**Hand-over after the customer visit: power module for a 1U appliance**

The customer builds network appliances that mustn't go down. They want a 150 W hot-swap AC-DC power module, two side by side in a 1U cage. Either one carries the whole load while a technician swaps the other, one-handed and without tools. They expect 20,000 modules a year. It is a mid-priced product: cost counts, but not ahead of safety or uptime.

**Electrical.** 100-240 V AC through an IEC C14 inlet. Out: 12 V at 12.5 A and 5 V standby at 3 A, 150 W together. Hold-up 16 ms. At least 6 mm creepage from mains to outputs.

**The bay is already tooled** (seen from the front):
- 51 mm wide, 40.5 mm high, bays 54 mm apart; rear stop 155 mm behind the module's front face.
- Backplane socket for a 1.6 mm card: 2.54 mm pitch, 14 positions, the sixth from the left keyed. The card's underside is 4 mm above the module's floor and reaches 10 mm past the stop.
- A floor boss, 4 x 4 x 2 mm high, against the stop and 9 mm from the module's right side. It must keep out an upside-down module.
- A catch window in the left wall, 29.5 to 34 mm up, its holding edge 12.2 mm behind the front face. Overlap at least 1.5 mm with the module pushed away.
- 40 mm of room in front.

**Handling.** Grip and catch each withstand a 100 N pull; release by thumb at 5 to 15 N. The mains cord must not shake loose: short C13 plug, body ending 24 mm from the inlet's flange, 10 mm strain relief. Mass under 500 g.

**Environment.** Indoor rack. Air enters at the backplane and leaves at the front, at most 15 K warmer. No opening may admit a 12 mm test finger.

**Our side.** The usual electronics-maker's set-up: board assembly and test in house; outside suppliers for moulding, machining, castings, extrusions, pressings, wire and spring forming, die-cut parts, plating, painting and catalogue components.

## Design

## What the bay and the load demand

Three cases size the hardware: a 100 N pull on the grip, the same pull with the catch engaged, and full output on one module.

I estimate 26 W of losses. At a 15 K rise that takes 26 / (1.2 x 1005 x 15) = 1.4 l/s of air.

The case is 50.5 x 40 x 155 mm, which leaves 0.5 mm of total play in the bay's width and height.

## Fitting a fan into 40 mm

With 0.8 mm sheet the inside height is 38.4 mm. A 40 mm fan fails even if the case fills the 40.5 mm bay, since only 38.9 mm is left inside. I use a 38 x 38 x 20 fan, with 0.2 mm above and below.

| Choice | Alternative | Why it loses |
|---|---|---|
| Sheet tray and cover, 0.8 mm | Extruded tube, 1.5 mm wall | 37 mm inside: the 38 mm fan doesn't fit |
| 0.8 mm sheet | 1.2 mm throughout | Tray and cover weigh about 185 g; half as much again takes the module from about 450 to 540 g |
| Fan behind the inlet | Fan at the backplane | It fills the height from 1 to 39 mm, where the card must pass at 4 to 5.6 mm |
| Spring leaf with its own tooth | Pivoted lever | Needs a pin and a return spring as well |
| Fixed handle | Folding handle | Saves reach that isn't needed: 22 mm of the 40 available |

From front to back come the inlet, the fan (26 to 46 mm), a bracket that closes the section round it, and the boards from 48.6 mm on. The main board runs out through the rear as the card edge, so no separate output connector is needed.

The front is crowded. Its vents total 322 mm², so air leaves at 1.4 l/s / 322 mm² = 4.3 m/s. Sharp-edged holes then cost about 30 Pa. The fan's limits are 110 Pa and 5.2 l/s, but never both at once, and grille, boards and inlet add to the 30 Pa. Margin isn't shown yet: the working point needs the fan's curve and a test.

## A catch that a thumb releases and 100 N does not

The leaf is 0.8 mm stainless spring strip, flat against the left wall and riveted at 42.3 mm. A flange bent out of its upper edge forms the tooth, 2.2 mm proud, with a square front edge and a ramp behind. With the module pushed away, 1.7 mm still engages.

A pull presses the tooth rearward. The load acts outside the leaf, so it turns the leaf outward against the wall, not out of the window. The tooth sits about 9.5 mm above the middle of the two rivets, which are 6 mm apart. The upper one takes 50 + 100 x 9.5 / 6 = 208 N, or 42 MPa in a 2.5 mm shank.

The thumb piece lies 22 to 37 mm in front of the case. Further in, the right-hand module's thumb would have only 3 to 9 mm beside its neighbour's handle.

For release, the leaf is a cantilever: EI = 190,000 x 12 x 0.8³ / 12 = 97,000 N·mm². With the thumb 70 mm and the tooth 27.5 mm from the root, about 9 N brings the tooth flush; the thumb moves about 11 mm.

The front cap's notch stops the leaf after 6 mm, at about 13 N and 13 x 70 / 1.28 = 710 MPa at the root. Hard 301 strip yields at about 1,000 MPa. If the leaf stayed 12 mm wide, the rivet holes would leave only 6.8 mm, and 710 x 12 / 6.8 = 1,250 MPa would bend it for good. Round the rivets it is therefore 18 mm wide, which leaves 12.8 mm and about 670 MPa; that section still needs a cycling test. Without the stop, a 30 N thumb would cause about 1,600 MPa.

Against the stop, the same thumb bends the leaf where it leaves the cap, with 30 x 30 = 900 N·mm. Strip 0.7 mm thick and 9 mm wide would see 1,220 MPa there. At 0.8 by 10.5 mm it sees 800 MPa.

## Grip and cord

The handle is 5 mm steel rod on 26.5 mm centres. As a simple beam it sees 100 x 26.5 / 4 = 663 N·mm, or 54 MPa. Two M3 screws hold it from inside. The front cap is 1.2 mm thick and has no vents over the handle's feet. Three rivets, and a screw into the cover's tongue, carry the pull into the case, where the latch is riveted too.

A 1.2 mm wire bail turns in two ears beside the inlet. Its neck is 9.4 mm clear, so it clips over the 10 mm strain relief. It swings out to 35 mm at most.

## Keeping the mains side away from the case

The primary heat sink is live. Behind the fan bracket, a film liner covers the tray's floor and its walls up to 27.5 mm. Above that, the sink's back is relieved and stands 2.6 mm from the cover's lip.

Both transformers straddle the isolation barrier. Ferrite counts as a conductor, so their cores are lifted 3.5 mm: copper to core to copper is 7 mm.

The inlet's live tabs turn upward into insulated receptacles, away from the fan. Fan and LED leads pass over the mains side, so their insulation is 0.45 mm thick.

## Pieces and processes at 20,000 a year

| Piece | Material | Process | What it asks of the shape |
|---|---|---|---|
| Base, cover, front cap, fan bracket | Galvanised steel DX51D | Progressive dies; cover and front cap then drilled | Bend radii of 0.8 (cap 1), reliefs, drawn and tapped collars |
| Latch leaf | 301 spring strip | Progressive die, tumbled | Tooth radius 3.2, four thicknesses |
| Thumb piece | PC-ABS V0 | Moulded over the leaf | Draft; a hole in the leaf keys it |
| Handle | S235 rod | Bent, tapped, powder-coated | Straight ends |
| Ferrules | C10C | Cold-headed, nickel-plated | No undercut |
| Cord bail | 301 wire | CNC bending | One bend radius |
| Heat sinks | 6063-T6 | Extruded, sawn, drilled, tapped | One constant section |
| Liner | PC V0 film, 0.25 | Steel-rule die, folded warm | Simple outline |
| Thermal pads | Glass-backed silicone, 0.3 | Steel-rule die | Flat, plain holes |
| Label | PET, 0.1 | Steel-rule die | Flat |
| Boards | FR4: main 1.6, two upright cards 1.0 | Etched, routed, soldered | Main board's edge bevelled, with gold fingers |

Bought: fan, inlet, magnetics, semiconductors, fuse, headers, standoffs, rivets, LED, grommets and 21 M3 screws.

## Building it without soldering in the case

1. Rivet the standoffs and latch to the base.
2. Screw the handle to the cap, slide the cap on and rivet it. Snap in the inlet, with its earth lead already soldered, and the LED clip. Screw down the earth lug.
3. Lay in the liner. Screw down the main board, complete with sinks, magnetics and upright cards.
4. Clip in the LED and push on the two mains receptacles.
5. Lower the fan on its bracket. The leads slip sideways into slit grommets. Screw the bracket's foot to the floor from below and plug in the fan.
6. Drop the cover's pegs into L slots, slide it 8.5 mm forward under the cap, and fit four screws.
7. Spring in the bail, test, and apply the label.

## Check against the brief

| Target | Verdict |
|---|---|
| 150 W, both rails | To be tested from 100 to 240 V |
| Full load on one module during a swap | Not shown: how a dead module is kept from loading the rails, and a fresh one's inrush, must be worked out, then tried on a pair |
| Hold-up 16 ms | Missed as drawn: the bulk capacitor still needs a place on the main board. With 120 µF, less 20 %, feeding 167 W from 381 down to 283 V, the estimate is 18.7 ms. The can has to fit the 18.7 mm between PFC choke and main transformer, clear of the board screw there, and leave its vent 3 mm to open under the cover, 33 mm above the board. An 18 x 30 can may be 32 long and leaves 1 mm, so a shorter one has to be found or the board must be laid out anew. The model below lacks this capacitor and can't be released without it; to be tested |
| Creepage 6 mm | 7 mm over the transformer cores; board tracks to be checked |
| Bay 51 x 40.5 | Met: 50.5 x 40; inside the bay only the tooth stands out of its sides |
| Bays 54 apart | Met: the thumb piece stands 1.6 past the side and the bail's end 0.5, in a gap of 3 at worst |
| Card, key, boss | Met: 1.6 card, underside 4 up, 10 proud, slotted at the sixth position from the left; 5 x 5 notch for the 4 x 4 boss, and none in the roof, which stops an upside-down module |
| Catch overlap 1.5 | Met: 1.7 at worst, with 0.3 of play lengthwise |
| Room in front, 40 | Met by the module: 37 at the thumb piece, 35 where the bail swings out furthest; the cord's bend to be tested |
| 100 N on grip and catch | The rod sees 54 of S235's 235 MPa, the latch rivets 42 MPa, about a third of mild steel's yield in shear; the leaf, which the pull compresses, and the vented front cap are to be tested |
| Release 5 to 15 N | About 9 N calculated: 2.2 x 6 x 97,000 / (27.5² x (3 x 70 - 27.5)); to be tested |
| One-handed, no tools | A finger in the handle, the thumb on the leaf. On the right-hand module the thumb has 37 - 22 = 15 mm of thumb piece in front of the neighbour's handle; to be tested on two modules side by side |
| Cord retention | To be tested with the plug |
| Under 500 g | About 450 g estimated for the pieces modelled; bulk capacitor and small board parts come on top and must be added up, then the module weighed |
| 15 K air rise | To be tested |
| 12 mm finger | Met: no opening is more than 6 across its narrow way (beside the leaf, 6 x 11.2) |
| Cost | Not costed |

These weak spots stay open:
- A longer plug goes in but isn't retained; the customer has yet to say whether one may turn up.
- At the leaf's stop the tooth is less than 1 mm below the wall; the tolerances must be summed against that.
- Inlet, handle and latch leave little vent area, so heat sink temperature needs early measurement.

design.py (build123d, millimetres) builds the pieces and their assembly, and ends with product, the parts list, where each made piece names the folder of its shop programs. Its other words: bodies: what moves as one, the first standing still; joins: how the copies of a body hold; joints: a tree, each at 0 in the pose drawn; holds_by: the pair that keeps a setting, or hand, or load; lifted: off the floor for this move; stops: copies that meet at the end of a range; cables: drawn only; order: each copy with the way it comes from, and how far; show: about six seconds of the product at work; part_of: the larger machine; limbs: a latch, tab or flap that bends as part of its piece; yearly: how many are made in a year; spec: the ratings, loads, sizes and flows of such a product; tools: tool points with their payload. Part 1 of 2:

FILE: design.py
"""150 W hot-swap AC-DC power module. x runs from the handle to the card edge; the label faces up."""
from math import atan, cos, degrees, radians, sin, tan

from build123d import *


# Case: galvanised sheet; the front cap, which carries handle and inlet, is thicker
L, W, H = 155, 50.5, 40
T, R, CAP_T, CAP_R, K = 0.8, 0.8, 1.2, 1, 0.38
BEND, CAP_BEND = R + T, CAP_R + CAP_T
JOGGLE = 1 / tan(radians(30))  # run of a step for each mm of its depth; a gentle step
CAP, SEAM = 8.8, 0.3
GAP = 0.1  # between a panel and the walls beside it
WALL_H, LIP_Z, SHORT_LIP_Z, LIP_X = 35.5, 28, 34.6, 48  # the cover's lips lie inside the walls
TONGUE_X, TONGUE_Y = 2, (2.6, 41.3)  # under the front cap
PEG_D, PEG_H, PEG_XS, PEG_Z, PEG_SLOT, SLIDE = 3, 0.45, (68, 138), 31.3, 3.5, 8.5  # pegs in L slots
RECESS_X, RECESS, RECESS_R, RECESS_H = 106.8, (90.4, 42.5), 1.5, 0.4
LABEL, LABEL_T = (88, 41.5), 0.1
FRONT_VENT, FRONT_WEB, SIDE_VENT_Y, TOP_VENT_Z, VENT_R = (4.2, 5), 1.2, 35.4, 30.6, 0.4
LATCH_VENT, LATCH_VENT_Y = (3.6, 5), 37.5  # beside the latch's notch
REAR_VENT, REAR_WEB, REAR_VENT_Z, TONGUE_ROOM = (4.1, 4.6), 1, 23, 2.5  # the last: over the card edge
NOTCH_Y, NOTCH = 9, (5, 5)  # takes a boss in the bay's floor, which stops a module that is upside down

# Fastenings
M3, M3_CORE, M3_CLEAR, COLLAR_H = 3, 2.5, 3.4, 1
SCREW_SINK, RIVET_SINK = (5.3, 4.2), (3.7, 2.6)  # 90 degree countersinks: rim, hole
RIVET_D, RIVET_HOLE = 2.5, 2.6
SPRING_T, CAPTIVE_T, TOOTHED_T, LUG_T = 1, 0.55, 0.4, 0.75  # washers and earth lug
CAP_SCREW, CAP_RIVET = (4.6, 16.2), (4.6, 45.9)
TOP_SCREW = (55.3, 46.4)
SIDE_SCREW_X, FOOT_SCREW = 128, (41, 44.3)  # the side screws end behind the transformers' cores
CAP_FOOT, FLOOR_RIVETS = 10, [(6, 8), (6, W - 8)]
STANDOFF_D, STANDOFF_H, STANDOFF_SINK = 5.4, 4, (5, 4.2)
BOARD_SCREWS, EARTH = [(52.5, 33), (100, 19.2), (148.5, 17.2), (148.5, 38.5)], (20.5, 42.5)
LUG_Z = STANDOFF_H + TOOTHED_T

# Front: inlet to IEC 60320 C14, handle, cord bail, LED
INLET_Y, INLET_Z, INLET_CUT = 17, 14, (27.5, 19.5)
INLET_PINS, INLET_DEPTH = [(-7, -2), (7, -2), (0, 2)], 16  # live, neutral, earth
BLADE, BLADE_X, BLADE_H = (4.8, 0.8), 18.5, 7.5  # its terminals turn upward, away from the fan
RECEPTACLE, RECEPTACLE_Z = (3.4, 6.4, 17), INLET_Z - 0.5
HANDLE_D, HANDLE_SPAN, HANDLE_OUT, HANDLE_R, HANDLE_Z, HANDLE_TAP = 5, 26.5, 19.5, 6, 29.5, 6.5
HANDLE_YS = [INLET_Y - HANDLE_SPAN / 2, INLET_Y + HANDLE_SPAN / 2]
DIMPLE_D, DIMPLE_H = 2, 0.8
FERRULE_H, FERRULE_BORE, FERRULE_FLANGE = 4.2, 3.2, (6.4, 1.2)
WIRE, WIRE_R, BAIL_ARM, BAIL_W, BAIL_END, BAIL_UP = 1.2, 1.5, 23.3, 29.2, 2.9, 23.5
LOOP_W, LOOP_H, NECK_W, NECK_H = 12.6, 18, 10.6, 8
BAIL_RANGE, BAIL_ON_CORD = (-120, 6), -53  # from the inlet's flange to the handle
PIVOT_X, EAR_OUT, EAR_W, EAR_HOLE = -5, 7.2, 4.2, 1.4
EAR_Y = 2 * INLET_Y - T  # inner face of the second ear
LED_AT, LED_HOLE = (45.5, INLET_Z), 4.1

# Latch
LEAF_T, LEAF_W, LEAF_X, LEAF_Y = 0.8, 9, (-30, 45.5), W - T
LEAF_CAP_W, LEAF_FLARE = 10.5, (-14, -9)  # wider where it leaves the cap, as a hard thumb bends it there
LEAF_FOOT_ZS, LEAF_FOOT_X = (13.3, 31.3), (32, 36)  # and wider again round the rivets, whose holes weaken it
LEAF_ZS, LEAF_DROP = (16.3, 28.3), (3, 9)  # inside the case the leaf drops under its tooth and is wider
LEAF_RIVETS, LEAF_ROOT, LATCH_TRAVEL = [(42.3, 19.3), (42.3, 25.3)], 40, 6
LATCH_ANGLE = round(degrees(atan(LATCH_TRAVEL / LEAF_ROOT)), 1)
LEAF_KEY_X, LEAF_KEY_D = -26, 2.6  # the plastic runs through this hole
TOOTH_X, TOOTH_OUT = 12.5, 2.2  # its square front edge, and how far it stands out of the wall
TOOTH_L, TOOTH_TIP, TOOTH_ANGLE, TOOTH_R, TOOTH_WINDOW = 7, 1, 45, 4 * LEAF_T, (27.8, 33.5)
THUMB_X, THUMB_W, THUMB_DRAFT = (-37, -22), 10.5, 0.5  # in front of the neighbour's handle

# Fan, and the bracket that closes the case round it
FAN_S, FAN_T, FAN_PITCH, FAN_HOLE, FAN_BORE, FAN_HUB = 38, 20, 30, 3.4, 36, 20
BRACKET_X, BRACKET_BORE, FAN_Y, FAN_Z = 46, 35, 20.8, H / 2
FAN_SCREWS = [(FAN_Y + s * FAN_PITCH / 2, FAN_Z - s * FAN_PITCH / 2) for s in (-1, 1)]
TAB_Y, TAB_W, TAB_PLAY = 12, 6, 0.2
GROMMET_HOLE, GROMMET_THROAT, GROMMET_Y, GROMMET_ZS = 6, 4, 44.6, (15, 30)

# Boards and what stands on them
LINER_T, LINER_X, LINER_H, LINER_HOLE = 0.25, (47.5, 153.8), 27.5, 6
BOARD_T, BOARD_X, BOARD_W, BOARD_HOLE = 1.6, (48.6, 153.5), 47.3, 3.2
BOARD_TOP = STANDOFF_H + BOARD_T
EDGE_X, EDGE_W, FINGERS, FINGER_PITCH, KEY, KEY_W = L + 10, 38, 14, 2.54, 8, 1.6  # card edge for a 2.54 mm socket, 1.57 card
BEVEL, BEVEL_ANGLE = 1.1, 20
FINGER_YS = [W / 2 + (i - (FINGERS - 1) / 2) * FINGER_PITCH for i in range(FINGERS)]
MAINS_HOLE, MAINS_PADS, FUSE = 1.3, [(51.2, 41), (51.2, 46)], (55.8, 41)
SINK_Y, SINK_T, SINK_H, SINK_LIFT = 1.6, 4.2, 29.5, 1
SINK_RELIEF, SINK_BACK_H = 2.6, 17.5  # above the liner the live sink stands back from the earthed cover
SINK_PIN, SINK_KNURL, SINK_PIN_DEEP = 1.5, 1.58, 4
FIN_T, FIN_L, FIN_PITCH, FINS = 1.3, 8, 4.1, 3
PAD_T, PAD_H = 0.3, 19.8
DEVICE_Y = SINK_Y + SINK_T + PAD_T
TAB_HOLE_Z, BRIDGE_HOLE_Z, TAB_T, BRIDGE_T = 16.1, 11.5, 2.7, 3.1
BRIDGE_X, BOOST_DIODE_X, SWITCH_XS, RECTIFIER_XS = 56, 79.7, (68.7, 90.7, 101.7), (137, 148)
# a sink: its two ends, its solder pins, its screws
PRIMARY_SINK = ((51, 107), (63, 96.2), [(BRIDGE_X, BRIDGE_HOLE_Z)] + [(x, TAB_HOLE_Z) for x in (BOOST_DIODE_X, *SWITCH_XS)])
SECONDARY_SINK = ((131.7, 153.3), (134, 151), [(x, TAB_HOLE_Z) for x in RECTIFIER_XS])
FILTER_CHOKES, PFC_CHOKE = [(65.5, 33.1), (58, 19)], (83.5, 30.8)
BARRIER_X, MAIN_Y, STANDBY_Y = 119.5, 17, 40  # both transformers stand across the isolation barrier
CORE_LIFT = 3.5  # so the way from mains copper over a core to output copper is 7, without counting the core's tape
CARD_T, CARD_PIN_Z, CARD_PITCH, HEADER_REACH = 1, 3, 1.27, 2.5
DRIVER_X, DRIVER_Y, DRIVER_CARD, CONTROL_X, CONTROL_Y, CONTROL_CARD = 92, 46.5, (34, 22), 142, 47, (23, 26)
FAN_PLUG, LED_PADS = (-6.2, 20.2), (2.5, 22.6)  # on the control board
LEAD_OUT = BOARD_T + 1.2
# leads: hole, then their places from pin 1 on
TO220_LEADS = (1.1, [(2.54, 2.6), (0, 6), (-2.54, 2.6)])
DIODE_LEADS = (1.1, [(2.54, 2.6), (-2.54, 2.6)])
BRIDGE_LEADS = (1.1, [(5.7, 2.6), (1.9, 4.9), (-1.9, 2.6), (-5.7, 4.9)])
FILTER_LEADS = (1, [(5, 2.4), (5, -2.4), (-5, 2.4), (-5, -2.4)])
FUSE_LEADS = (1.1, [(0, 0), (0, 5)])
PFC_LEADS = (1.2, [(-3.5, -6), (3.5, -6)])
MAIN_LEADS = (1.6, [(-10, -10), (-10, 0), (10, -10), (10, -5), (10, 5), (10, 10)])
STANDBY_LEADS = (1, [(-6.5, -6.6), (-6.5, -2.2), (-6.5, 2.2), (-6.5, 6.6), (6.5, 4), (6.5, -4)])
DRIVER_LEADS = (0.65, [((i - 7.5) * CARD_PITCH, 0) for i in (*range(12), 14, 15)])  # a gap before the two high-side pins
CONTROL_LEADS = (0.65, [((i - 7) * CARD_PITCH, 0) for i in range(15)])
DRIVER_PINS = "PGND RETURN MEAN PFC_FB GP VAUX ON_E FB_C TANK LINE GL TRIP GH HB"
CONTROL_PINS = "FUSED_5 FUSED_12 SHUNT VSENSE GND FB_K ON_K TEMP PSKILL A0 LOAD SCL SDA PWOK PSON"
LED_LEADS = (0.8, [(-1, 0), (1, 0)])
SINK_LEADS = (SINK_PIN + 0.2, [(0, 0)])
SINK_PINS = [(x, SINK_Y + SINK_T / 2) for x in PRIMARY_SINK[1] + SECONDARY_SINK[1]]
SOLDERED = {
    "F1": (FUSE, FUSE_LEADS), "D1": ((BRIDGE_X, DEVICE_Y), BRIDGE_LEADS), "D2": ((BOOST_DIODE_X, DEVICE_Y), DIODE_LEADS),
    **{f"Q{i}": ((x, DEVICE_Y), TO220_LEADS) for i, x in enumerate(SWITCH_XS + RECTIFIER_XS, 1)},
    **{f"L{i}": (at, FILTER_LEADS) for i, at in enumerate(FILTER_CHOKES, 1)}, "L3": (PFC_CHOKE, PFC_LEADS),
    "T1": ((BARRIER_X, MAIN_Y), MAIN_LEADS), "T2": ((BARRIER_X, STANDBY_Y), STANDBY_LEADS),
    "J2": ((DRIVER_X, DRIVER_Y - HEADER_REACH), DRIVER_LEADS), "J3": ((CONTROL_X, CONTROL_Y - HEADER_REACH), CONTROL_LEADS),
    **{f"HS{i}": (at, SINK_LEADS) for i, at in enumerate(SINK_PINS, 1)}}

UP = (Align.CENTER, Align.CENTER, Align.MIN)
DOWN = (Align.CENTER, Align.CENTER, Align.MAX)
# turns that point a piece's z to one side of the case
TO_FRONT, TO_REAR, TO_NEAR, TO_FAR, TO_FLOOR = Rot(0, -90, 0), Rot(0, 90, 0), Rot(90, 0, 0), Rot(-90, 0, 0), Rot(180, 0, 0)
ON_FACE = Rot(0, -90, -90)  # z to the front, y up

# Seats of countersunk heads, z outward
SIDE_SEATS = [Pos(SIDE_SCREW_X, 0, PEG_Z) * TO_NEAR, Pos(SIDE_SCREW_X, W, PEG_Z) * TO_FAR]
FOOT_SEAT, CAP_SEAT, TOP_SEAT = Pos(*FOOT_SCREW) * TO_FLOOR, Pos(*CAP_SCREW, H), Pos(*TOP_SCREW, H)
TONGUE_SEAT = CAP_SEAT * Pos(0, 0, T - CAP_T)
CAP_RIVET_SEAT, FLOOR_RIVET_SEATS = Pos(*CAP_RIVET, H), [Pos(*at) * TO_FLOOR for at in FLOOR_RIVETS]
STANDOFF_SEATS = [Pos(*at) * TO_FLOOR for at in (*BOARD_SCREWS, EARTH)]
LEAF_SEATS = [Pos(x, W, z) * TO_FAR for x, z in LEAF_RIVETS]
PEG_SEATS = [Pos(x, y, PEG_Z) * turn for x in PEG_XS for y, turn in ((T, TO_NEAR), (W - T, TO_FAR))]
FAN_SEATS = [Pos(BRACKET_X - T, y, z) * TO_FRONT for y, z in FAN_SCREWS]


def section(*corners, t=T, r=R):
    """A bent sheet seen from its end, from the corners of its middle line."""
    with BuildSketch() as bent:
        with BuildLine():
            Polyline(*corners)
        trace(line_width=t)
        for before, corner in zip(corners, corners[1:-1]):
            fillet(bent.vertices().sort_by_distance(corner)[:2].sort_by_distance(before)[0], r)
            fillet(bent.vertices().sort_by_distance(corner)[0], r + t)
    return bent.sketch


def block(xs, ys, zs, mode=Mode.ADD):
    with Locations((xs[0], ys[0], zs[0])):
        Box(xs[1] - xs[0], ys[1] - ys[0], zs[1] - zs[0], align=Align.MIN, mode=mode)


def about(middle, width):
    return middle - width / 2, middle + width / 2


def countersink(seats, rim, hole, t=T):
    with Locations(*seats):
        CounterSinkHole(hole / 2, rim / 2, depth=t, counter_sink_angle=90)


def collar(seats):
    """A drawn and tapped M3 collar in the second sheet under each seat."""
    with Locations(*[seat * Pos(0, 0, -T) for seat in seats]):
        Cylinder((M3 + T) / 2, T + COLLAR_H, align=DOWN)
        Cylinder(M3 / 2, T + COLLAR_H, align=DOWN, mode=Mode.SUBTRACT)


def leads(hole, places, top):
    with Locations(*[(x, y, -LEAD_OUT) for x, y in places]):
        Cylinder(hole / 2 - 0.1, LEAD_OUT + top, align=UP)


def key_notch():
    block((L - NOTCH[0], L), about(NOTCH_Y, NOTCH[1]), (0, BEND), Mode.SUBTRACT)


def make_base():
    under_cap = H - CAP_T
    with BuildPart() as base:
        with BuildSketch(Plane.YZ):
            add(section((T / 2, WALL_H), (T / 2, T / 2), (W - T / 2, T / 2), (W - T / 2, WALL_H)))
        extrude(amount=L)
        block((0, CAP), (0, T), (WALL_H, under_cap))  # risers under the front cap
        block((0, CAP), (W - T, W), (WALL_H, under_cap - BEND))
        with BuildSketch(Plane.YZ.offset(CAP_BEND)):  # rivet tab
            add(section((W - T / 2, WALL_H), (W - T / 2, under_cap - T / 2), (TONGUE_Y[1] + 0.7, under_cap - T / 2)))
        extrude(amount=CAP - CAP_BEND)
        with BuildSketch(Plane.XZ):  # first ear of the cord bail
            with Locations((0, INLET_Z)):
                SlotOverall(2 * EAR_OUT, EAR_W)
            with Locations((PIVOT_X, INLET_Z)):
                Circle(EAR_HOLE / 2, mode=Mode.SUBTRACT)
        extrude(amount=-T)
        with BuildSketch(Plane.XZ):  # L slots
            with Locations(*[(x + SLIDE / 2, PEG_Z) for x in PEG_XS]):
                SlotCenterToCenter(SLIDE, PEG_SLOT)
            with Locations(*[(x + SLIDE, PEG_Z) for x in PEG_XS]):
                Rectangle(PEG_SLOT, H, align=(Align.CENTER, Align.MIN))
        extrude(amount=-W, mode=Mode.SUBTRACT)
        block((TOOTH_X - 1, TOOTH_X + TOOTH_L + 1), (W - T, W), TOOTH_WINDOW, Mode.SUBTRACT)
        key_notch()
        block(about(BRACKET_X + T / 2, T + 2 * TAB_PLAY), about(TAB_Y, TAB_W + 2 * TAB_PLAY), (0, T), Mode.SUBTRACT)
        with Locations(CAP_RIVET_SEAT):
            Hole(RIVET_HOLE / 2, CAP_T + T)
        countersink([*SIDE_SEATS, FOOT_SEAT], *SCREW_SINK)
        countersink([*FLOOR_RIVET_SEATS, *LEAF_SEATS], *RIVET_SINK)
        countersink(STANDOFF_SEATS, *STANDOFF_SINK)
    return base.part


def make_cover():
    front, top, step = CAP + SEAM, H - T / 2, WALL_H + 0.3
    side = [(1.5 * T, LIP_Z), (1.5 * T, step), (T / 2, step + JOGGLE * T), (T / 2, top)]
    with BuildPart() as cover:
        with BuildSketch(Plane.YZ.offset(front)):
            add(section(*side, *[(W - y, z) for y, z in side[::-1]]))
        extrude(amount=L - BEND - front)
        block((0, LIP_X), (0, W), (0, SHORT_LIP_Z), Mode.SUBTRACT)  # clear of fan and latch
        root = front + JOGGLE * CAP_T + 1
        block((0, root), TONGUE_Y, (H - T, H), Mode.SUBTRACT)  # the tongue is sheared free and stepped down
        with BuildSketch(Plane.XZ.offset(-TONGUE_Y[0])):
            add(section((root + T, top), (front + JOGGLE * CAP_T, top), (front, top - CAP_T), (TONGUE_X, top - CAP_T)))
        extrude(amount=TONGUE_Y[0] - TONGUE_Y[1])
        with BuildSketch(Plane.XZ.offset(-BEND)):  # rear grille
            add(section((L - 2 * BEND, top), (L - T / 2, top), (L - T / 2, BEND)))
        extrude(amount=2 * BEND - W)
        block((L - T, L), (T + GAP, W - T - GAP), (BEND, H - BEND - T))
        block((L - T, L), about(W / 2, EDGE_W + 2), (0, BOARD_TOP + TONGUE_ROOM), Mode.SUBTRACT)
        with BuildSketch(Plane.YZ.offset(L)):
            with Locations((W / 2, REAR_VENT_Z)), GridLocations(*[size + REAR_WEB for size in REAR_VENT], 9, 5):
                RectangleRounded(*REAR_VENT, VENT_R)
        extrude(amount=-T, mode=Mode.SUBTRACT)
        for z, mode in ((H - T, Mode.ADD), (H, Mode.SUBTRACT)):  # label recess
            with BuildSketch(Plane.XY.offset(z)):
                with Locations((RECESS_X, W / 2)):
                    RectangleRounded(*[size + 2 * RECESS_H for size in RECESS], RECESS_R + RECESS_H)
            extrude(amount=-RECESS_H, taper=45, mode=mode)
        with Locations(*PEG_SEATS):
            Cylinder(PEG_D / 2, PEG_H, align=UP)
        with Locations(*[seat * Pos(0, 0, -T) for seat in PEG_SEATS]):
            Cylinder(PEG_D / 2, PEG_H, align=UP, mode=Mode.SUBTRACT)
        collar([TONGUE_SEAT, *SIDE_SEATS])
        countersink([TOP_SEAT], *SCREW_SINK)
    return cover.part


def make_front_cap():
    mid, ear_root = CAP_T / 2, EAR_Y - CAP_R
    ear_flat = radians(90) * (CAP_R + K * CAP_T) + EAR_OUT - CAP_R
    across, up = (size + FRONT_WEB for size in FRONT_VENT)
    with BuildPart() as cap:
        with BuildSketch(Plane.XZ.offset(-T - GAP)):
            add(section((CAP, H - mid), (mid, H - mid), (mid, T + mid), (CAP_FOOT, T + mid), t=CAP_T, r=CAP_R))
        extrude(amount=2 * (T + GAP) - W)
        block((CAP_BEND, CAP), (0, W), (H - CAP_T, H))
        for ys in ((0, BEND + GAP), (W - BEND - GAP, W)):  # clear of the base's bends
            block((0, 2 * CAP), ys, (0, T + CAP_BEND), Mode.SUBTRACT)
        block((0, CAP_T), (LEAF_Y - LEAF_T - LATCH_TRAVEL, W), about(HANDLE_Z, THUMB_W + 0.7), Mode.SUBTRACT)  # stops the leaf
        with BuildSketch(Plane.YZ):
            with Locations((INLET_Y, INLET_Z)):
                RectangleRounded(*INLET_CUT, 2)
            with Locations(*[(SIDE_VENT_Y + i * across, INLET_Z + j * up) for j in (-1, 1) for i in range(3)]):
                RectangleRounded(*FRONT_VENT, VENT_R)
            with Locations((LATCH_VENT_Y, HANDLE_Z)), GridLocations(LATCH_VENT[0] + FRONT_WEB, up, 2, 2):
                RectangleRounded(*LATCH_VENT, VENT_R)
            with Locations((INLET_Y, TOP_VENT_Z)), GridLocations(up, across, 3, 2):  # solid metal stays over the handle's feet
                RectangleRounded(*FRONT_VENT, VENT_R, rotation=90)
            with Locations(*[(y, HANDLE_Z) for y in HANDLE_YS]):
                Circle(M3_CLEAR / 2)
            with Locations(LED_AT):
                Circle(LED_HOLE / 2)
            with Locations((ear_root + ear_flat / 2, INLET_Z)):  # the window that the second ear leaves
                Rectangle(ear_flat, EAR_W)
        extrude(amount=CAP_T, mode=Mode.SUBTRACT)
        with BuildSketch(Plane.XY.offset(INLET_Z)):
            add(section((mid, ear_root - CAP_T), (mid, EAR_Y + mid), (-EAR_OUT, EAR_Y + mid), t=CAP_T, r=CAP_R))
        extrude(amount=EAR_W / 2, both=True)
        with Locations(Pos(PIVOT_X, EAR_Y, INLET_Z) * TO_NEAR):
            Hole(EAR_HOLE / 2, CAP_T)
        with Locations(*FLOOR_RIVET_SEATS):
            Hole(RIVET_HOLE / 2, T + CAP_T)
        countersink([CAP_SEAT], *SCREW_SINK, CAP_T)
        countersink([CAP_RIVET_SEAT], *RIVET_SINK, CAP_T)
    return cap.part

def make_fan_bracket():
    x, low, high, inner = BRACKET_X + T / 2, T + BEND, H - T - BEND, 2 * T
    with BuildPart() as bracket:
        block(about(x, T), (T + GAP, W - T - GAP), (low, SHORT_LIP_Z - 0.2))
        block(about(x, T), (inner, W - inner), (low, high))
        block(about(x, T), (inner, FAN_Y + FAN_S / 2), (T, H - T - 0.2))
        block(about(x, T), about(TAB_Y, TAB_W), (GAP, T))  # stands in the floor's slot
        with BuildSketch(Plane.XZ.offset(inner - W)):  # foot to the front, roof tab to the rear
            add(section((FOOT_SCREW[0] - 3.5, 1.5 * T), (x, 1.5 * T), (x, H - 1.5 * T), (TOP_SCREW[0] + 3.2, H - 1.5 * T)))
        extrude(amount=W - inner - (FAN_Y + FAN_S / 2 + 1))
        block((0, x + T), (W - inner - T, W), (0, low), Mode.SUBTRACT)  # the foot passes the latch's rivets
        with Locations(Pos(x, FAN_Y, FAN_Z) * TO_REAR):
            Hole(BRACKET_BORE / 2, T)
        with Locations(*[Pos(x, GROMMET_Y, z) * TO_REAR for z in GROMMET_ZS]):
            Hole(GROMMET_HOLE / 2, T)
        for z in GROMMET_ZS:  # open to the edge, so that finished leads slip in from the side
            block(about(x, T), (GROMMET_Y, W), about(z, GROMMET_THROAT), Mode.SUBTRACT)
        collar([TOP_SEAT, FOOT_SEAT, *FAN_SEATS])
    return bracket.part


def make_latch_leaf():
    (front, rear), (low, high), (bottom, top) = LEAF_X, LEAF_ZS, about(HANDLE_Z, LEAF_W)
    (cap_bottom, cap_top), (foot_low, foot_high) = about(HANDLE_Z, LEAF_CAP_W), LEAF_FOOT_ZS
    y, a = LEAF_Y - LEAF_T / 2, radians(TOOTH_ANGLE)
    lead_in = (TOOTH_R + LEAF_T / 2) * tan(a / 2)
    flank = (W + TOOTH_OUT - y - LEAF_T / 2 * cos(a)) / sin(a)
    tip = (y + flank * sin(a), high + lead_in + flank * cos(a))
    with BuildPart() as leaf:
        with BuildSketch(Plane.XZ.offset(-LEAF_Y)) as outline:
            Polygon((front, bottom), (LEAF_FLARE[0], bottom), (LEAF_FLARE[1], cap_bottom), (LEAF_DROP[0], cap_bottom), (LEAF_DROP[1], low),
                    (LEAF_FOOT_X[0], low), (LEAF_FOOT_X[1], foot_low), (rear, foot_low), (rear, foot_high), (LEAF_FOOT_X[1], foot_high),
                    (LEAF_FOOT_X[0], high), (TOOTH_X - 2, high), (sum(LEAF_DROP) / 2, cap_top), (LEAF_FLARE[1], cap_top),
                    (LEAF_FLARE[0], top), (front, top), align=None)
            fillet(outline.vertices(), 1)
            with Locations(*LEAF_RIVETS):
                Circle(RIVET_HOLE / 2, mode=Mode.SUBTRACT)
            with Locations((LEAF_KEY_X, HANDLE_Z)):
                Circle(LEAF_KEY_D / 2, mode=Mode.SUBTRACT)
        extrude(amount=LEAF_T)
        with BuildSketch(Plane.YZ.offset(TOOTH_X)):  # the tooth is a flange that meets the cage edge on, from the wall to its tip
            add(section((y, high - 1), (y, high + lead_in), tip, t=LEAF_T, r=TOOTH_R))
        extrude(amount=TOOTH_L)
        with BuildSketch(Plane((TOOTH_X, *tip), (1, 0, 0), (0, -cos(a), sin(a)))):  # its ramp
            Polygon((TOOTH_TIP, 0), (TOOTH_L, lead_in - flank - 0.2), (TOOTH_L, 0), align=None)  # ends flush with the wall
        extrude(amount=LEAF_T, both=True, mode=Mode.SUBTRACT)
    return leaf.part


def make_thumb_piece():
    (tip, root), back, face = THUMB_X, LEAF_Y - 1.9, LEAF_Y + 0.1
    with BuildPart() as thumb:
        with BuildSketch(Plane.XY.offset(HANDLE_Z)) as outline:
            with BuildLine():
                Polyline((tip + 4.1, face), (tip, face), (tip, back), (root - 1.3, back), (root - 1.3, back - 1.4),
                         (root, back - 1.4), (root, face + 2.3))
                ThreePointArc((root, face + 2.3), (root - 4, face + 1.7), (tip + 4.1, face))
            make_face()
            fillet(outline.vertices().group_by(Axis.X)[0] + outline.vertices().sort_by_distance((root - 1.3, back))[:1], 0.4)
        extrude(amount=THUMB_W / 2, both=True, taper=THUMB_DRAFT)
        with Locations(((tip + root) / 2, LEAF_Y - 0.5, HANDLE_Z + THUMB_W / 2)):  # pin mark
            Hole(0.6, 0.2)
        add(make_latch_leaf(), mode=Mode.SUBTRACT)
    return thumb.part


def make_handle():
    half = HANDLE_SPAN / 2
    with BuildPart() as handle:
        with BuildLine():
            FilletPolyline((-FERRULE_H, -half), (-HANDLE_OUT, -half), (-HANDLE_OUT, half), (-FERRULE_H, half), radius=HANDLE_R)
        with BuildSketch(Plane.YZ.offset(-FERRULE_H)):
            with Locations((-half, 0)):
                Circle(HANDLE_D / 2)
        sweep()
        with Locations(*[Pos(-FERRULE_H, y) * TO_REAR for y in (-half, half)]):
            Hole(M3 / 2, HANDLE_TAP)
            Hole(M3_CORE / 2, HANDLE_TAP + 1)
        with Locations((-HANDLE_OUT, 0, HANDLE_D / 2)):
            Hole(DIMPLE_D / 2, DIMPLE_H)
    return handle.part


def make_ferrule():
    with BuildPart() as ferrule:
        Cylinder(FERRULE_FLANGE[0] / 2, FERRULE_FLANGE[1], align=UP)
        Cylinder(HANDLE_D / 2, FERRULE_H, align=UP)
        fillet(ferrule.edges().filter_by(GeomType.CIRCLE).group_by(Axis.Z)[1], 0.3)
        Hole(FERRULE_BORE / 2)
    return ferrule.part


def bail_corners():
    half = [(0, BAIL_W / 2 + BAIL_END, 0), (0, BAIL_W / 2, 0), (-BAIL_ARM, BAIL_W / 2, 0), (-BAIL_ARM, LOOP_W / 2, 0),
            (-BAIL_ARM, NECK_W / 2, NECK_H), (-BAIL_ARM, LOOP_W / 2, LOOP_H)]
    return half + [(x, -y, z) for x, y, z in half[::-1]]


def make_cord_bail():
    with BuildPart() as bail:
        with BuildLine():
            FilletPolyline(*bail_corners(), radius=WIRE_R)
        with BuildSketch(Plane(bail_corners()[0], z_dir=(0, 1, 0))):
            Circle(WIRE / 2)
        sweep()
    return bail.part


def make_label():
    with BuildPart() as label:
        with BuildSketch():
            RectangleRounded(*LABEL, 1)
        extrude(amount=LABEL_T)
    return label.part


def make_liner():
    edge = T + LINER_T / 2
    with BuildPart() as liner:
        with BuildSketch(Plane.YZ.offset(LINER_X[0])):
            add(section((edge, LINER_H), (edge, edge), (W - edge, edge), (W - edge, LINER_H), t=LINER_T, r=R - LINER_T))
        extrude(amount=LINER_X[1] - LINER_X[0])
        with Locations(*BOARD_SCREWS):
            Hole(LINER_HOLE / 2)
        key_notch()
    return liner.part


def sink_profile():
    with BuildSketch() as profile:
        Polygon((0, 0), (SINK_T, 0), (SINK_T, SINK_H), (SINK_RELIEF, SINK_H), (SINK_RELIEF, SINK_BACK_H + SINK_RELIEF), (0, SINK_BACK_H), align=None)
        with Locations(*[(SINK_T, SINK_H - FIN_T - i * FIN_PITCH) for i in range(FINS)]):
            Rectangle(FIN_L, FIN_T, align=Align.MIN)
        fillet(profile.vertices(), 0.5)
    return profile.sketch


def make_sink(ends, pins, screws):
    with BuildPart() as sink:
        with BuildSketch(Plane.YZ.offset(ends[0])):
            add(sink_profile())
        extrude(amount=ends[1] - ends[0])
        with Locations(*[Pos(x, SINK_T, z - SINK_LIFT) * TO_FAR for x, z in screws]):
            Hole(M3 / 2, SINK_T)
        with Locations(*[Pos(x, SINK_T / 2) * TO_FLOOR for x in pins]):
            Hole(SINK_PIN / 2, SINK_PIN_DEEP + 1)
    return sink.part


def make_pad(ends, pins, screws):
    with BuildPart() as pad:
        with BuildSketch():
            with Locations((sum(ends) / 2, PAD_H / 2)):
                RectangleRounded(ends[1] - ends[0], PAD_H, 0.5)
            with Locations(*[(x, z - SINK_LIFT) for x, z in screws]):
                Circle(BOARD_HOLE / 2, mode=Mode.SUBTRACT)
        extrude(amount=PAD_T)
    return pad.part


def make_primary_sink():
    return make_sink(*PRIMARY_SINK)


def make_secondary_sink():
    return make_sink(*SECONDARY_SINK)


def make_primary_pad():
    return make_pad(*PRIMARY_SINK)


def make_secondary_pad():
    return make_pad(*SECONDARY_SINK)


def main_outline():
    with BuildSketch() as outline:
        with Locations((BOARD_X[0], W / 2)):
            Rectangle(BOARD_X[1] - BOARD_X[0], BOARD_W, align=(Align.MIN, Align.CENTER))
            Rectangle(EDGE_X - BOARD_X[0], EDGE_W, align=(Align.MIN, Align.CENTER))
        fillet(outline.vertices(), 1)
        with Locations((EDGE_X, FINGER_YS[KEY])):  # keys the module to its own socket
            SlotOverall(17, KEY_W, mode=Mode.SUBTRACT)
    return outline.sketch


def make_main_board():
    with BuildPart() as board:
        extrude(main_outline(), BOARD_T)
        for z, side in ((0, 1), (BOARD_T, -1)):  # lead-in of the card edge
            with BuildSketch(Plane.XZ):
                Polygon((EDGE_X - BEVEL, z), (EDGE_X, z), (EDGE_X, z + side * BEVEL * tan(radians(BEVEL_ANGLE))), align=None)
            extrude(amount=W, both=True, mode=Mode.SUBTRACT)
        with Locations(*BOARD_SCREWS):
            Hole(BOARD_HOLE / 2)
        with Locations(*MAINS_PADS):
            Hole(MAINS_HOLE / 2)
        for (x, y), (hole, places) in SOLDERED.values():
            with Locations(*[(x + u, y + v) for u, v in places]):
                Hole(hole / 2)
    return board.part


def card_outline(size):
    with BuildSketch() as outline:
        RectangleRounded(*size, 1, align=(Align.CENTER, Align.MIN))
    return outline.sketch


def make_card(size, hole, places):
    with BuildPart() as card:
        extrude(card_outline(size), CARD_T)
        with Locations(*[(x, CARD_PIN_Z) for x, _ in places]):
            Hole(hole / 2)
    return card.part


def make_driver_board():
    return make_card(DRIVER_CARD, *DRIVER_LEADS)


def make_control_board():
    with BuildPart() as card:
        add(make_card(CONTROL_CARD, *CONTROL_LEADS))
        with Locations(LED_PADS), Locations(*LED_LEADS[1]):
            Hole(LED_LEADS[0] / 2)
    return card.part


# Bought parts

def make_header(hole, places):
    with BuildPart() as header:
        Box(2 * places[-1][0] + CARD_PITCH, 2.1, 1.5, align=UP)
        leads(hole, places, CARD_PIN_Z + 0.3)
        with Locations(*[Pos(x, 0, CARD_PIN_Z) * TO_FAR for x, _ in places]):
            Cylinder(hole / 2 - 0.11, HEADER_REACH + 0.8, align=UP)
    return header.part


def make_device(width, height, thick, tab, hole_z, hole, places):
    """A fully moulded power package with formed legs, its back on y = 0."""
    stand, row = 3.5, places[0][1]
    with BuildPart() as device:
        block(about(0, width), (0, tab), (stand, stand + height))
        block(about(0, width), (0, thick), (stand, hole_z - 3.4))
        with Locations(Pos(0, 0, hole_z) * TO_FAR):
            Hole(BOARD_HOLE / 2)
        leads(hole, places, stand - 1.1)
        for x, y in places:
            block(about(x, 1), (row - 0.5, y + 0.5), (stand - 1.5, stand - 1))
            block(about(x, 1), (row - 0.5, row), (stand - 1, stand))
    return device.part


def make_choke(outside, width, hole, places):
    """A wound ring that stands on a header, its axis along y."""
    with BuildPart() as choke:
        with BuildSketch(Plane.XY.offset(outside / 2 + 1)):
            with Locations((outside / 3, 0)):
                RectangleRounded(outside / 3, width, outside / 7)
        revolve(axis=Axis((0, 0, outside / 2 + 1), (0, 1, 0)))
        Box(0.9 * outside, width, 1.6, align=UP)
        leads(hole, places, 1)
    return choke.part


def make_transformer(core, coil, former, hole, places):
    """An upright pair of E cores, wrapped in three turns of tape."""
    window = 0.6 * core[2]
    with BuildPart() as transformer:
        with Locations((0, 0, CORE_LIFT)):
            Box(*core, align=UP)
        with Locations((0, 0, CORE_LIFT + core[2] / 2)):
            Box(core[0], coil[1] + 0.6, window, mode=Mode.SUBTRACT)
        with BuildSketch(Plane.XY.offset(CORE_LIFT + core[2] / 2)):
            RectangleRounded(*coil, coil[1] / 3)
        extrude(amount=window / 2, both=True)
        Box(*former, CORE_LIFT, align=UP)
        leads(hole, places, 1)
    return transformer.part


def make_fuse(hole, places):
    """A 5 x 20 cartridge in a shrunk sleeve, upright, its upper lead bent back down."""
    length, top, span = 22.5, 24.7, places[1][1]
    with BuildPart() as fuse:
        with BuildLine():
            FilletPolyline((0, 0, -LEAD_OUT), (0, 0, top), (0, span, top), (0, span, -LEAD_OUT), radius=1)
        with BuildSketch(Plane.XY.offset(-LEAD_OUT)):
            Circle(hole / 2 - 0.1)
        sweep()
        with Locations((0, 0, 0.5)):
            Cylinder(3, length, align=UP)
    return fuse.part


def make_sink_pin():
    with BuildPart() as pin:
        leads(*SINK_LEADS, SINK_LIFT)
        Cylinder(SINK_KNURL / 2, SINK_LIFT + SINK_PIN_DEEP, align=UP)
        Cylinder(1.2, SINK_LIFT, align=UP)
    return pin.part


def make_inlet():
    """IEC 60320 C14; the flange's back is z = 0."""
    edge, (wide, thick) = INLET_CUT[0] / 2, BLADE
    with BuildPart() as inlet:
        with BuildSketch():
            RectangleRounded(31, 24, 2)
        extrude(amount=3)
        with BuildSketch():
            RectangleRounded(INLET_CUT[0] - 0.4, INLET_CUT[1] - 0.4, 2)
        extrude(amount=-INLET_DEPTH)
        with BuildSketch(Plane.XY.offset(3)):
            Polygon((-12.3, -8.3), (12.3, -8.3), (12.3, 3.3), (7.3, 8.3), (-7.3, 8.3), (-12.3, 3.3), align=None)
        extrude(amount=-16.5, mode=Mode.SUBTRACT)
        for (x, y), reach in zip(INLET_PINS, (-1.5, -1.5, 1.5)):  # earth makes first
            block(about(x, 2), about(y, 4), (-14, reach))
            block(about(x, wide), about(y, thick), (-BLADE_X - thick / 2, -INLET_DEPTH))
            block(about(x, wide), (y, y + BLADE_H), about(-BLADE_X, thick))
        for side in (-1, 1):
            with BuildSketch(Plane.XZ):
                Polygon((side * (edge - 0.5), -CAP_T - GAP), (side * (edge + 0.7), -CAP_T - GAP), (side * (edge - 0.5), -8), align=None)
            extrude(amount=4, both=True)
    return inlet.part


def make_receptacle():
    """In its insulating housing; the mouth is z = 0. Its curls are a little closer than the tab is thick."""
    with BuildPart() as receptacle:
        with BuildSketch():
            RectangleRounded(*RECEPTACLE[:2], 0.8)
        extrude(amount=RECEPTACLE[2])
        Box(BLADE[1] - 0.05, BLADE[0], INLET_Z + INLET_PINS[0][1] + BLADE_H - RECEPTACLE_Z, align=UP, mode=Mode.SUBTRACT)
    return receptacle.part


def make_fan_frame():
    """The outlet, with the struts, is z = 0."""
    with BuildPart() as frame:
        with BuildSketch(Plane.XY, Plane.XY.offset(FAN_T - 3.5)):
            RectangleRounded(FAN_S, FAN_S, 3.4)
        extrude(amount=3.5)
        Cylinder(FAN_S / 2 - 0.2, FAN_T, align=UP)
        Hole(FAN_BORE / 2)
        Cylinder(FAN_HUB / 2, 2.5, align=UP)
        with PolarLocations((FAN_BORE + FAN_HUB) / 4, 3, 90):
            Box((FAN_BORE - FAN_HUB) / 2 + 1, 2.5, 2.5, align=UP)
        with GridLocations(FAN_PITCH, FAN_PITCH, 2, 2):  # solid posts take the screws' pull
            Cylinder(3, FAN_T, align=UP)
            Hole(FAN_HOLE / 2)
    return frame.part


def make_fan_rotor():
    low, high = 2.9, FAN_T - 0.5
    with BuildPart() as rotor:
        with BuildSketch(Plane.XY.offset(low)):
            Circle(FAN_HUB / 2)
        extrude(amount=high - low)
        with Locations((0, 0, (low + high) / 2)), PolarLocations(FAN_BORE / 3 + 1, 5):
            Box(FAN_BORE / 3, 0.9, 17, rotation=(40, 0, 0))
        Cylinder(FAN_BORE / 2 - 0.5, FAN_T, align=UP, mode=Mode.INTERSECT)
    return rotor.part


def make_turned(*corners):
    with BuildPart() as part:
        with BuildSketch(Plane.XZ):
            Polygon(*corners, align=None)
        revolve()
    return part.part


def cross_recess(top, width, depth):
    with BuildPart() as recess:
        with Locations((0, 0, top)):
            Box(width, 0.7, depth, align=DOWN)
            Box(0.7, width, depth, align=DOWN)
            Cone(0.5, width / 2, depth, align=DOWN, mode=Mode.INTERSECT)
    return recess.part


def make_pan_screw(length):
    with BuildPart() as screw:
        Cylinder(2.8, 2.4, align=UP)
        fillet(screw.edges().group_by(Axis.Z)[-1], 1.3)
        Cylinder(M3 / 2, length, align=DOWN)
        add(cross_recess(2.4, 3, 1.6), mode=Mode.SUBTRACT)
    return screw.part


def make_washer_screw(length):
    """With a captive spring washer and plain washer, whose underside is z = 0."""
    with BuildPart() as screw:
        with Locations((0, 0, 2 * CAPTIVE_T)):
            add(make_pan_screw(length))
            Cylinder(2.6, CAPTIVE_T, align=DOWN)
        Cylinder(3, CAPTIVE_T, align=UP)
    return screw.part


def make_flat_screw():
    rim, hole = SCREW_SINK
    with BuildPart() as screw:
        Cone(hole / 2, rim / 2, (rim - hole) / 2, align=DOWN)
        Cylinder(M3 / 2, 3, align=DOWN)
        add(cross_recess(0, 3.2, 1.4), mode=Mode.SUBTRACT)
    return screw.part


def make_rivet(grip):
    """Countersunk and semi-tubular, as set."""
    rim, r = RIVET_SINK[0] / 2, RIVET_D / 2
    return make_turned((0, -0.2), (0.6, -0.2), (0.8, 0), (rim, 0), (r, r - rim), (r, -grip), (rim, -grip), (rim - 0.2, -grip - 0.5),
                       (0.8, -grip - 0.5), (0.8, -grip), (0, -grip + 0.3))


def make_standoff():
    """Its shank is flared into the floor's countersink."""
    rim, shank, r = STANDOFF_SINK[0] / 2, STANDOFF_SINK[1] / 2, STANDOFF_D / 2
    return make_turned((M3 / 2, 0), (rim, 0), (shank, rim - shank), (shank, T), (r, T), (r, STANDOFF_H), (M3 / 2, STANDOFF_H))


def make_ring(bore, outside, height):
    with BuildPart() as ring:
        Cylinder(outside / 2, height, align=UP)
        Hole(bore / 2)
    return ring.part


def make_toothed_washer():
    with BuildPart() as washer:
        add(make_ring(3.2, 6, TOOTHED_T))
        with PolarLocations(3, 8):
            Box(1.2, 0.8, 1, mode=Mode.SUBTRACT)
    return washer.part


def make_spring_washer():
    """Pressed flat."""
    with BuildPart() as washer:
        add(make_ring(3.1, 5.6, SPRING_T))
        block((0, M3), about(0, 0.3), (0, SPRING_T), Mode.SUBTRACT)
    return washer.part


def make_earth_lug():
    with BuildPart() as lug:
        add(make_ring(3.2, 5.7, LUG_T))
        block((2, 4.8), about(0, 2.8), (0, LUG_T))
        with Locations(Pos(4.2, 0, 1.65) * TO_REAR):
            add(make_ring(1.8, 3.3, 4.8))
    return lug.part


def make_grommet():
    r = GROMMET_HOLE / 2
    with BuildPart() as grommet:
        add(make_turned((2, -1.2), (4.2, -1.2), (4.2, 0), (r, 0), (r, T), (4.2, T), (4.2, T + 1.2), (2, T + 1.2)))
        block(about(0, 0.2), (0, GROMMET_HOLE), (-r, r), Mode.SUBTRACT)  # slit
    return grommet.part


def make_led_clip():
    """Four fingers: they snap behind the panel, and over the LED's flange."""
    r, back = LED_HOLE / 2 - 0.05, -CAP_T - GAP
    with BuildPart() as clip:
        add(make_turned((1.5, 0.8), (2.4, 0.8), (2.75, 0), (r, 0), (r, back), (r + 0.4, back), (r + 0.4, -3), (r, -3.8),
                        (1.9, -3.8), (1.6, -3), (1.9, -3), (1.9, -2), (1.5, -2)))
        with PolarLocations(r, 4):
            Box(r, 0.8, 4, align=DOWN, mode=Mode.SUBTRACT)
    return clip.part


def make_led():
    with BuildPart() as led:
        Cylinder(1.5, 5.2, align=UP)
        fillet(led.edges().group_by(Axis.Z)[-1], 1.4)
        Cylinder(1.9, 1, align=UP)
        with GridLocations(2.5, 0, 2, 1):
            Box(0.5, 0.5, 4, align=DOWN)
    return led.part


if __name__ == "__main__":
    flat_screw, screw_5, screw_10, screw_22 = make_flat_screw(), *map(make_pan_screw, (5, 10, 22))
    board_screw, device_screw, receptacle = make_washer_screw(6), make_washer_screw(8), make_receptacle()
    cap_rivet, latch_rivet, standoff = make_rivet(T + CAP_T), make_rivet(T + LEAF_T), make_standoff()
    spring_washer, toothed_washer, on_washer = make_spring_washer(), make_toothed_washer(), Pos(0, 0, SPRING_T)

    ferrule, grommet, sink_pin = make_ferrule(), make_grommet(), make_sink_pin()
    mosfet = make_device(10.2, 15.9, 4.7, TAB_T, TAB_HOLE_Z, *TO220_LEADS)
    filter_choke = make_choke(15, 7.5, *FILTER_LEADS)
    fan = Pos(BRACKET_X - FAN_T, FAN_Y, FAN_Z) * TO_REAR

    sink, pad = Pos(0, SINK_Y, BOARD_TOP + SINK_LIFT), Pos(0, DEVICE_Y, BOARD_TOP + SINK_LIFT) * TO_NEAR
    on = {ref: Pos(*at, BOARD_TOP) for ref, (at, _) in SOLDERED.items()}
    handle_seats = [Pos(CAP_T, y, HANDLE_Z) * TO_REAR for y in HANDLE_YS]
    board_seats = [Pos(*at, BOARD_TOP) for at in BOARD_SCREWS]
    device_seats = [on["D1"] * Pos(0, BRIDGE_T, BRIDGE_HOLE_Z) * TO_FAR,
                    *[on[ref] * Pos(0, TAB_T, TAB_HOLE_Z) * TO_FAR for ref in ("D2", "Q1", "Q2", "Q3", "Q4", "Q5")]]
    assembly = Compound(children=[
        Pos() * make_base(),  # Base-1
        Pos() * make_cover(),  # Cover-1
        Pos() * make_front_cap(),  # Front cap-1
        Pos() * make_fan_bracket(),  # Fan bracket-1
        Pos() * make_latch_leaf(),  # Latch leaf-1
        Pos() * make_thumb_piece(),  # Thumb piece-1
        Pos(0, INLET_Y, HANDLE_Z) * make_handle(),  # Handle-1
        *[Pos(0, y, HANDLE_Z) * TO_FRONT * ferrule for y in HANDLE_YS],  # Ferrule
        Pos(PIVOT_X, INLET_Y, INLET_Z) * Rot(0, BAIL_UP, 0) * make_cord_bail(),  # Cord bail-1
        Pos(RECESS_X, W / 2, H - RECESS_H) * make_label(),  # Label-1
        Pos() * make_liner(),  # Liner-1
        Pos(0, 0, STANDOFF_H) * make_main_board(),  # Main board-1
        Pos(DRIVER_X, DRIVER_Y, BOARD_TOP) * TO_NEAR * make_driver_board(),  # Driver board-1
        Pos(CONTROL_X, CONTROL_Y, BOARD_TOP) * TO_NEAR * make_control_board(),  # Control board-1
        sink * make_primary_sink(),  # Primary heat sink-1
        sink * make_secondary_sink(),  # Secondary heat sink-1
        pad * make_primary_pad(),  # Primary thermal pad-1
        pad * make_secondary_pad(),  # Secondary thermal pad-1
        on["D1"] * make_device(13.8, 10.8, BRIDGE_T, BRIDGE_T, BRIDGE_HOLE_Z, *BRIDGE_LEADS),  # Bridge rectifier-1
        on["D2"] * make_device(10.2, 15.9, 4.7, TAB_T, TAB_HOLE_Z, *DIODE_LEADS),  # Boost diode-1
        on["Q1"] * mosfet,  # Boost MOSFET-1
        *[on[ref] * mosfet for ref in ("Q2", "Q3")],  # Main MOSFET
        *[on[ref] * mosfet for ref in ("Q4", "Q5")],  # Rectifier MOSFET
        *[on[ref] * filter_choke for ref in ("L1", "L2")],  # Filter choke
        on["L3"] * Rot(0, 0, 90) * make_choke(23, 11.5, PFC_LEADS[0], [(y, -x) for x, y in PFC_LEADS[1]]),  # PFC choke-1
        on["T1"] * make_transformer((11, 28, 20.5), (21.5, 18), (23, 25), *MAIN_LEADS),  # Main transformer-1
        on["T2"] * make_transformer((5, 16.4, 16), (12, 11.5), (16, 15.4), *STANDBY_LEADS),  # Standby transformer-1
        on["F1"] * make_fuse(*FUSE_LEADS),  # Fuse-1
        on["J2"] * make_header(*DRIVER_LEADS),  # Driver header-1
        on["J3"] * make_header(*CONTROL_LEADS),  # Control header-1
        *[Pos(*at, BOARD_TOP) * sink_pin for at in SINK_PINS],  # Sink pin
        Pos(0, INLET_Y, INLET_Z) * ON_FACE * make_inlet(),  # Inlet-1
        *[Pos(BLADE_X, INLET_Y - y, RECEPTACLE_Z) * receptacle for y, _ in INLET_PINS[:2]],  # Receptacle
        fan * make_fan_frame(),  # Fan frame-1
        fan * make_fan_rotor(),  # Fan rotor-1
        *[Pos(BRACKET_X, GROMMET_Y, z) * TO_REAR * grommet for z in GROMMET_ZS],  # Grommet
        Pos(0, *LED_AT) * ON_FACE * make_led_clip(),  # LED clip-1
        Pos(3, *LED_AT) * ON_FACE * make_led(),  # Status LED-1
        Pos(*EARTH, LUG_Z) * Rot(0, 0, -90) * make_earth_lug(),  # Earth lug-1
        *[Pos(*EARTH, z) * toothed_washer for z in (STANDOFF_H, LUG_Z + LUG_T)],  # Toothed washer
        Pos(*EARTH, LUG_Z + LUG_T + TOOTHED_T) * screw_5,  # Earth screw-1
        *[Pos(*at) * standoff for at in (*BOARD_SCREWS, EARTH)],  # Standoff
        *[seat * spring_washer for seat in handle_seats],  # Handle washer
        *[seat * on_washer * screw_10 for seat in handle_seats],  # Handle screw
        *[seat * board_screw for seat in board_seats],  # Board screw
        *[seat * device_screw for seat in device_seats],  # Device screw
        *[Pos(BRACKET_X - FAN_T, y, z) * TO_FRONT * screw_22 for y, z in FAN_SCREWS],  # Fan screw
        *[seat * flat_screw for seat in (CAP_SEAT, TOP_SEAT, *SIDE_SEATS, FOOT_SEAT)],  # Case screw
        *[seat * cap_rivet for seat in (CAP_RIVET_SEAT, *FLOOR_RIVET_SEATS)],  # Cap rivet
        *[seat * latch_rivet for seat in LEAF_SEATS],  # Latch rivet
    ])


def copies(name, last, first=1):
    return [f"{name}-{i}" for i in range(first, last + 1)]


def made(folder, material, finish, **more):
    return {"folder": folder, "material": material, "finish": finish, **more}


def bought(name, material, finish, grams, **more):
    return {"bought": name, "material": material, "finish": finish, "grams": grams, **more}


def thread(start, end, male=False):
    return {"male": male, "d": M3, "pitch": 0.5, "from": list(start), "to": list(end)}


def washer_screw(length):
    return bought(f"pan head screw M3 x {length}, cross recess, with captive spring and plain washer", "zinc steel", "zinc steel", 0.9,
                  threads=[thread((0, 0, 0), (0, 0, 2 * CAPTIVE_T - length), male=True)])


def collar_threads(*seats):
    return [thread((seat * Pos(0, 0, -T)).position, (seat * Pos(0, 0, -2 * T - COLLAR_H)).position) for seat in seats]


def put(names, way, travel):
    return {"put": [names] if isinstance(names, str) else names, "from": way, "travel": travel}


def wire(d, colour, *way):
    return {"d": d, "finish": f"{colour} plastic", "through": [["case", at, heading] for at, heading in way]}


ABOVE, BELOW, FRONT, REAR, NEAR, FAR = [0, 0, 1], [0, 0, -1], [-1, 0, 0], [1, 0, 0], [0, -1, 0], [0, 1, 0]
SHEET, FAN = "galvanised steel DX51D", "axial fan 38 x 38 x 20, ball bearing, 12 V 2.4 W, 11 CFM, 110 Pa, leads with reinforced insulation"
PRIMARY_DEVICES = ["Bridge rectifier-1", "Boost diode-1", "Boost MOSFET-1", *copies("Main MOSFET", 2)]
MAGNETICS = [*copies("Filter choke", 2), "PFC choke-1", "Main transformer-1", "Standby transformer-1"]
CARD_FACE, MAINS_Z, SIGNAL_Z = CONTROL_Y - CARD_T, *GROMMET_ZS


def mains_wire(colour, pin, side):
    """Soldered to the board; its crimped receptacle is pushed onto the inlet from above."""
    y, top = GROMMET_Y + side, RECEPTACLE_Z + RECEPTACLE[2]
    return wire(1.8, colour, ([BLADE_X, INLET_Y - INLET_PINS[pin][0], top], ABOVE), ([BLADE_X + side, 31, top + 4.5 + side], FAR),
                ([BLADE_X + 2 + side, 40.5 + side, 24], BELOW), ([32, y, MAINS_Z], REAR),
                ([BRACKET_X + 2, y, MAINS_Z], REAR), ([*MAINS_PADS[pin], BOARD_TOP], BELOW))


def signal_wire(colour, start, side, rise, plug):
    """With 0.45 of insulation, which counts as reinforced, as it runs over the mains side."""
    y, z = GROMMET_Y + side, SIGNAL_Z + rise
    return wire(1.3, colour, *start, ([38, y, z], REAR), ([BRACKET_X + 2, y, z], REAR), ([56, y, 33.3 + rise], REAR),
                ([120, y, 33.3 + rise], REAR), ([CONTROL_X + plug[0] + side, CARD_FACE, BOARD_TOP + plug[1]], FAR))


def sink_group(name, pins, devices, last, first=1):
    return {"group": name, "steps": [
        {"put": [f"{name} heat sink-1"]}, put(pins, BELOW, 10), put(f"{name} thermal pad-1", FAR, 15), put(devices, FAR, 15),
        put(copies("Device screw", last, first), FAR, 15)]}


def card_group(name):
    return {"group": name, "steps": [{"put": [f"{name} board-1"]}, put(f"{name} header-1", NEAR, 8)]}


product = {
    "name": "150 W hot-swap power module",
    "yearly": 20000,
    "part_of": "1U redundant power cage",
    "pieces": {
        "Base": made("base", SHEET, "zinc steel"),
        "Cover": made("cover", SHEET, "zinc steel", threads=collar_threads(TONGUE_SEAT, *SIDE_SEATS)),
        "Front cap": made("front_cap", SHEET, "zinc steel"),
        "Fan bracket": made("fan_bracket", SHEET, "zinc steel", threads=collar_threads(TOP_SEAT, FOOT_SEAT, *FAN_SEATS)),
        "Latch leaf": made("latch_leaf", "stainless spring steel 301", "stainless steel"),
        "Thumb piece": made("thumb_piece", "PC-ABS V0", "black plastic"),
        "Handle": made("handle", "mild steel S235", "black paint"),
        "Ferrule": made("ferrule", "cold-heading steel C10C", "nickel"),
        "Cord bail": made("cord_bail", "stainless spring steel 301", "stainless steel", flexible=True),
        "Label": made("label", "PET", "#e4e5e9 plastic"),
        "Liner": made("liner", "PC V0", "black plastic", flexible=True),
        "Main board": made("main_board", "FR4", "green"),
        "Driver board": made("driver_board", "FR4", "green"),
        "Control board": made("control_board", "FR4", "green"),
        "Primary heat sink": made("primary_sink", "aluminium 6063-T6", "aluminium"),
        "Secondary heat sink": made("secondary_sink", "aluminium 6063-T6", "aluminium"),
        # both pads are glass-backed, filled silicone
        "Primary thermal pad": made("primary_pad", "silicone", "grey rubber"),
        "Secondary thermal pad": made("secondary_pad", "silicone", "grey rubber"),
        "Bridge rectifier": bought("bridge rectifier D3K 800 V 4 A, 2.7 W", "epoxy", "black plastic", 1.5),
        "Boost diode": bought("ultrafast diode TO-220F 600 V 5 A, 0.8 W", "epoxy", "black plastic", 2),
        "Boost MOSFET": bought("MOSFET TO-220F 650 V 0.28 ohm, 2.5 W", "epoxy", "black plastic", 2),
        "Main MOSFET": bought("MOSFET TO-220F 600 V 0.6 ohm, 0.7 W", "epoxy", "black plastic", 2),
        "Rectifier MOSFET": bought("MOSFET TO-220F 60 V 6 milliohm, 1 W", "epoxy", "black plastic", 2),
        "Filter choke": bought("common-mode choke 15 x 7.5, 2 x 3.3 mH 2 A, 0.6 W", "copper on ferrite", "copper", 4),
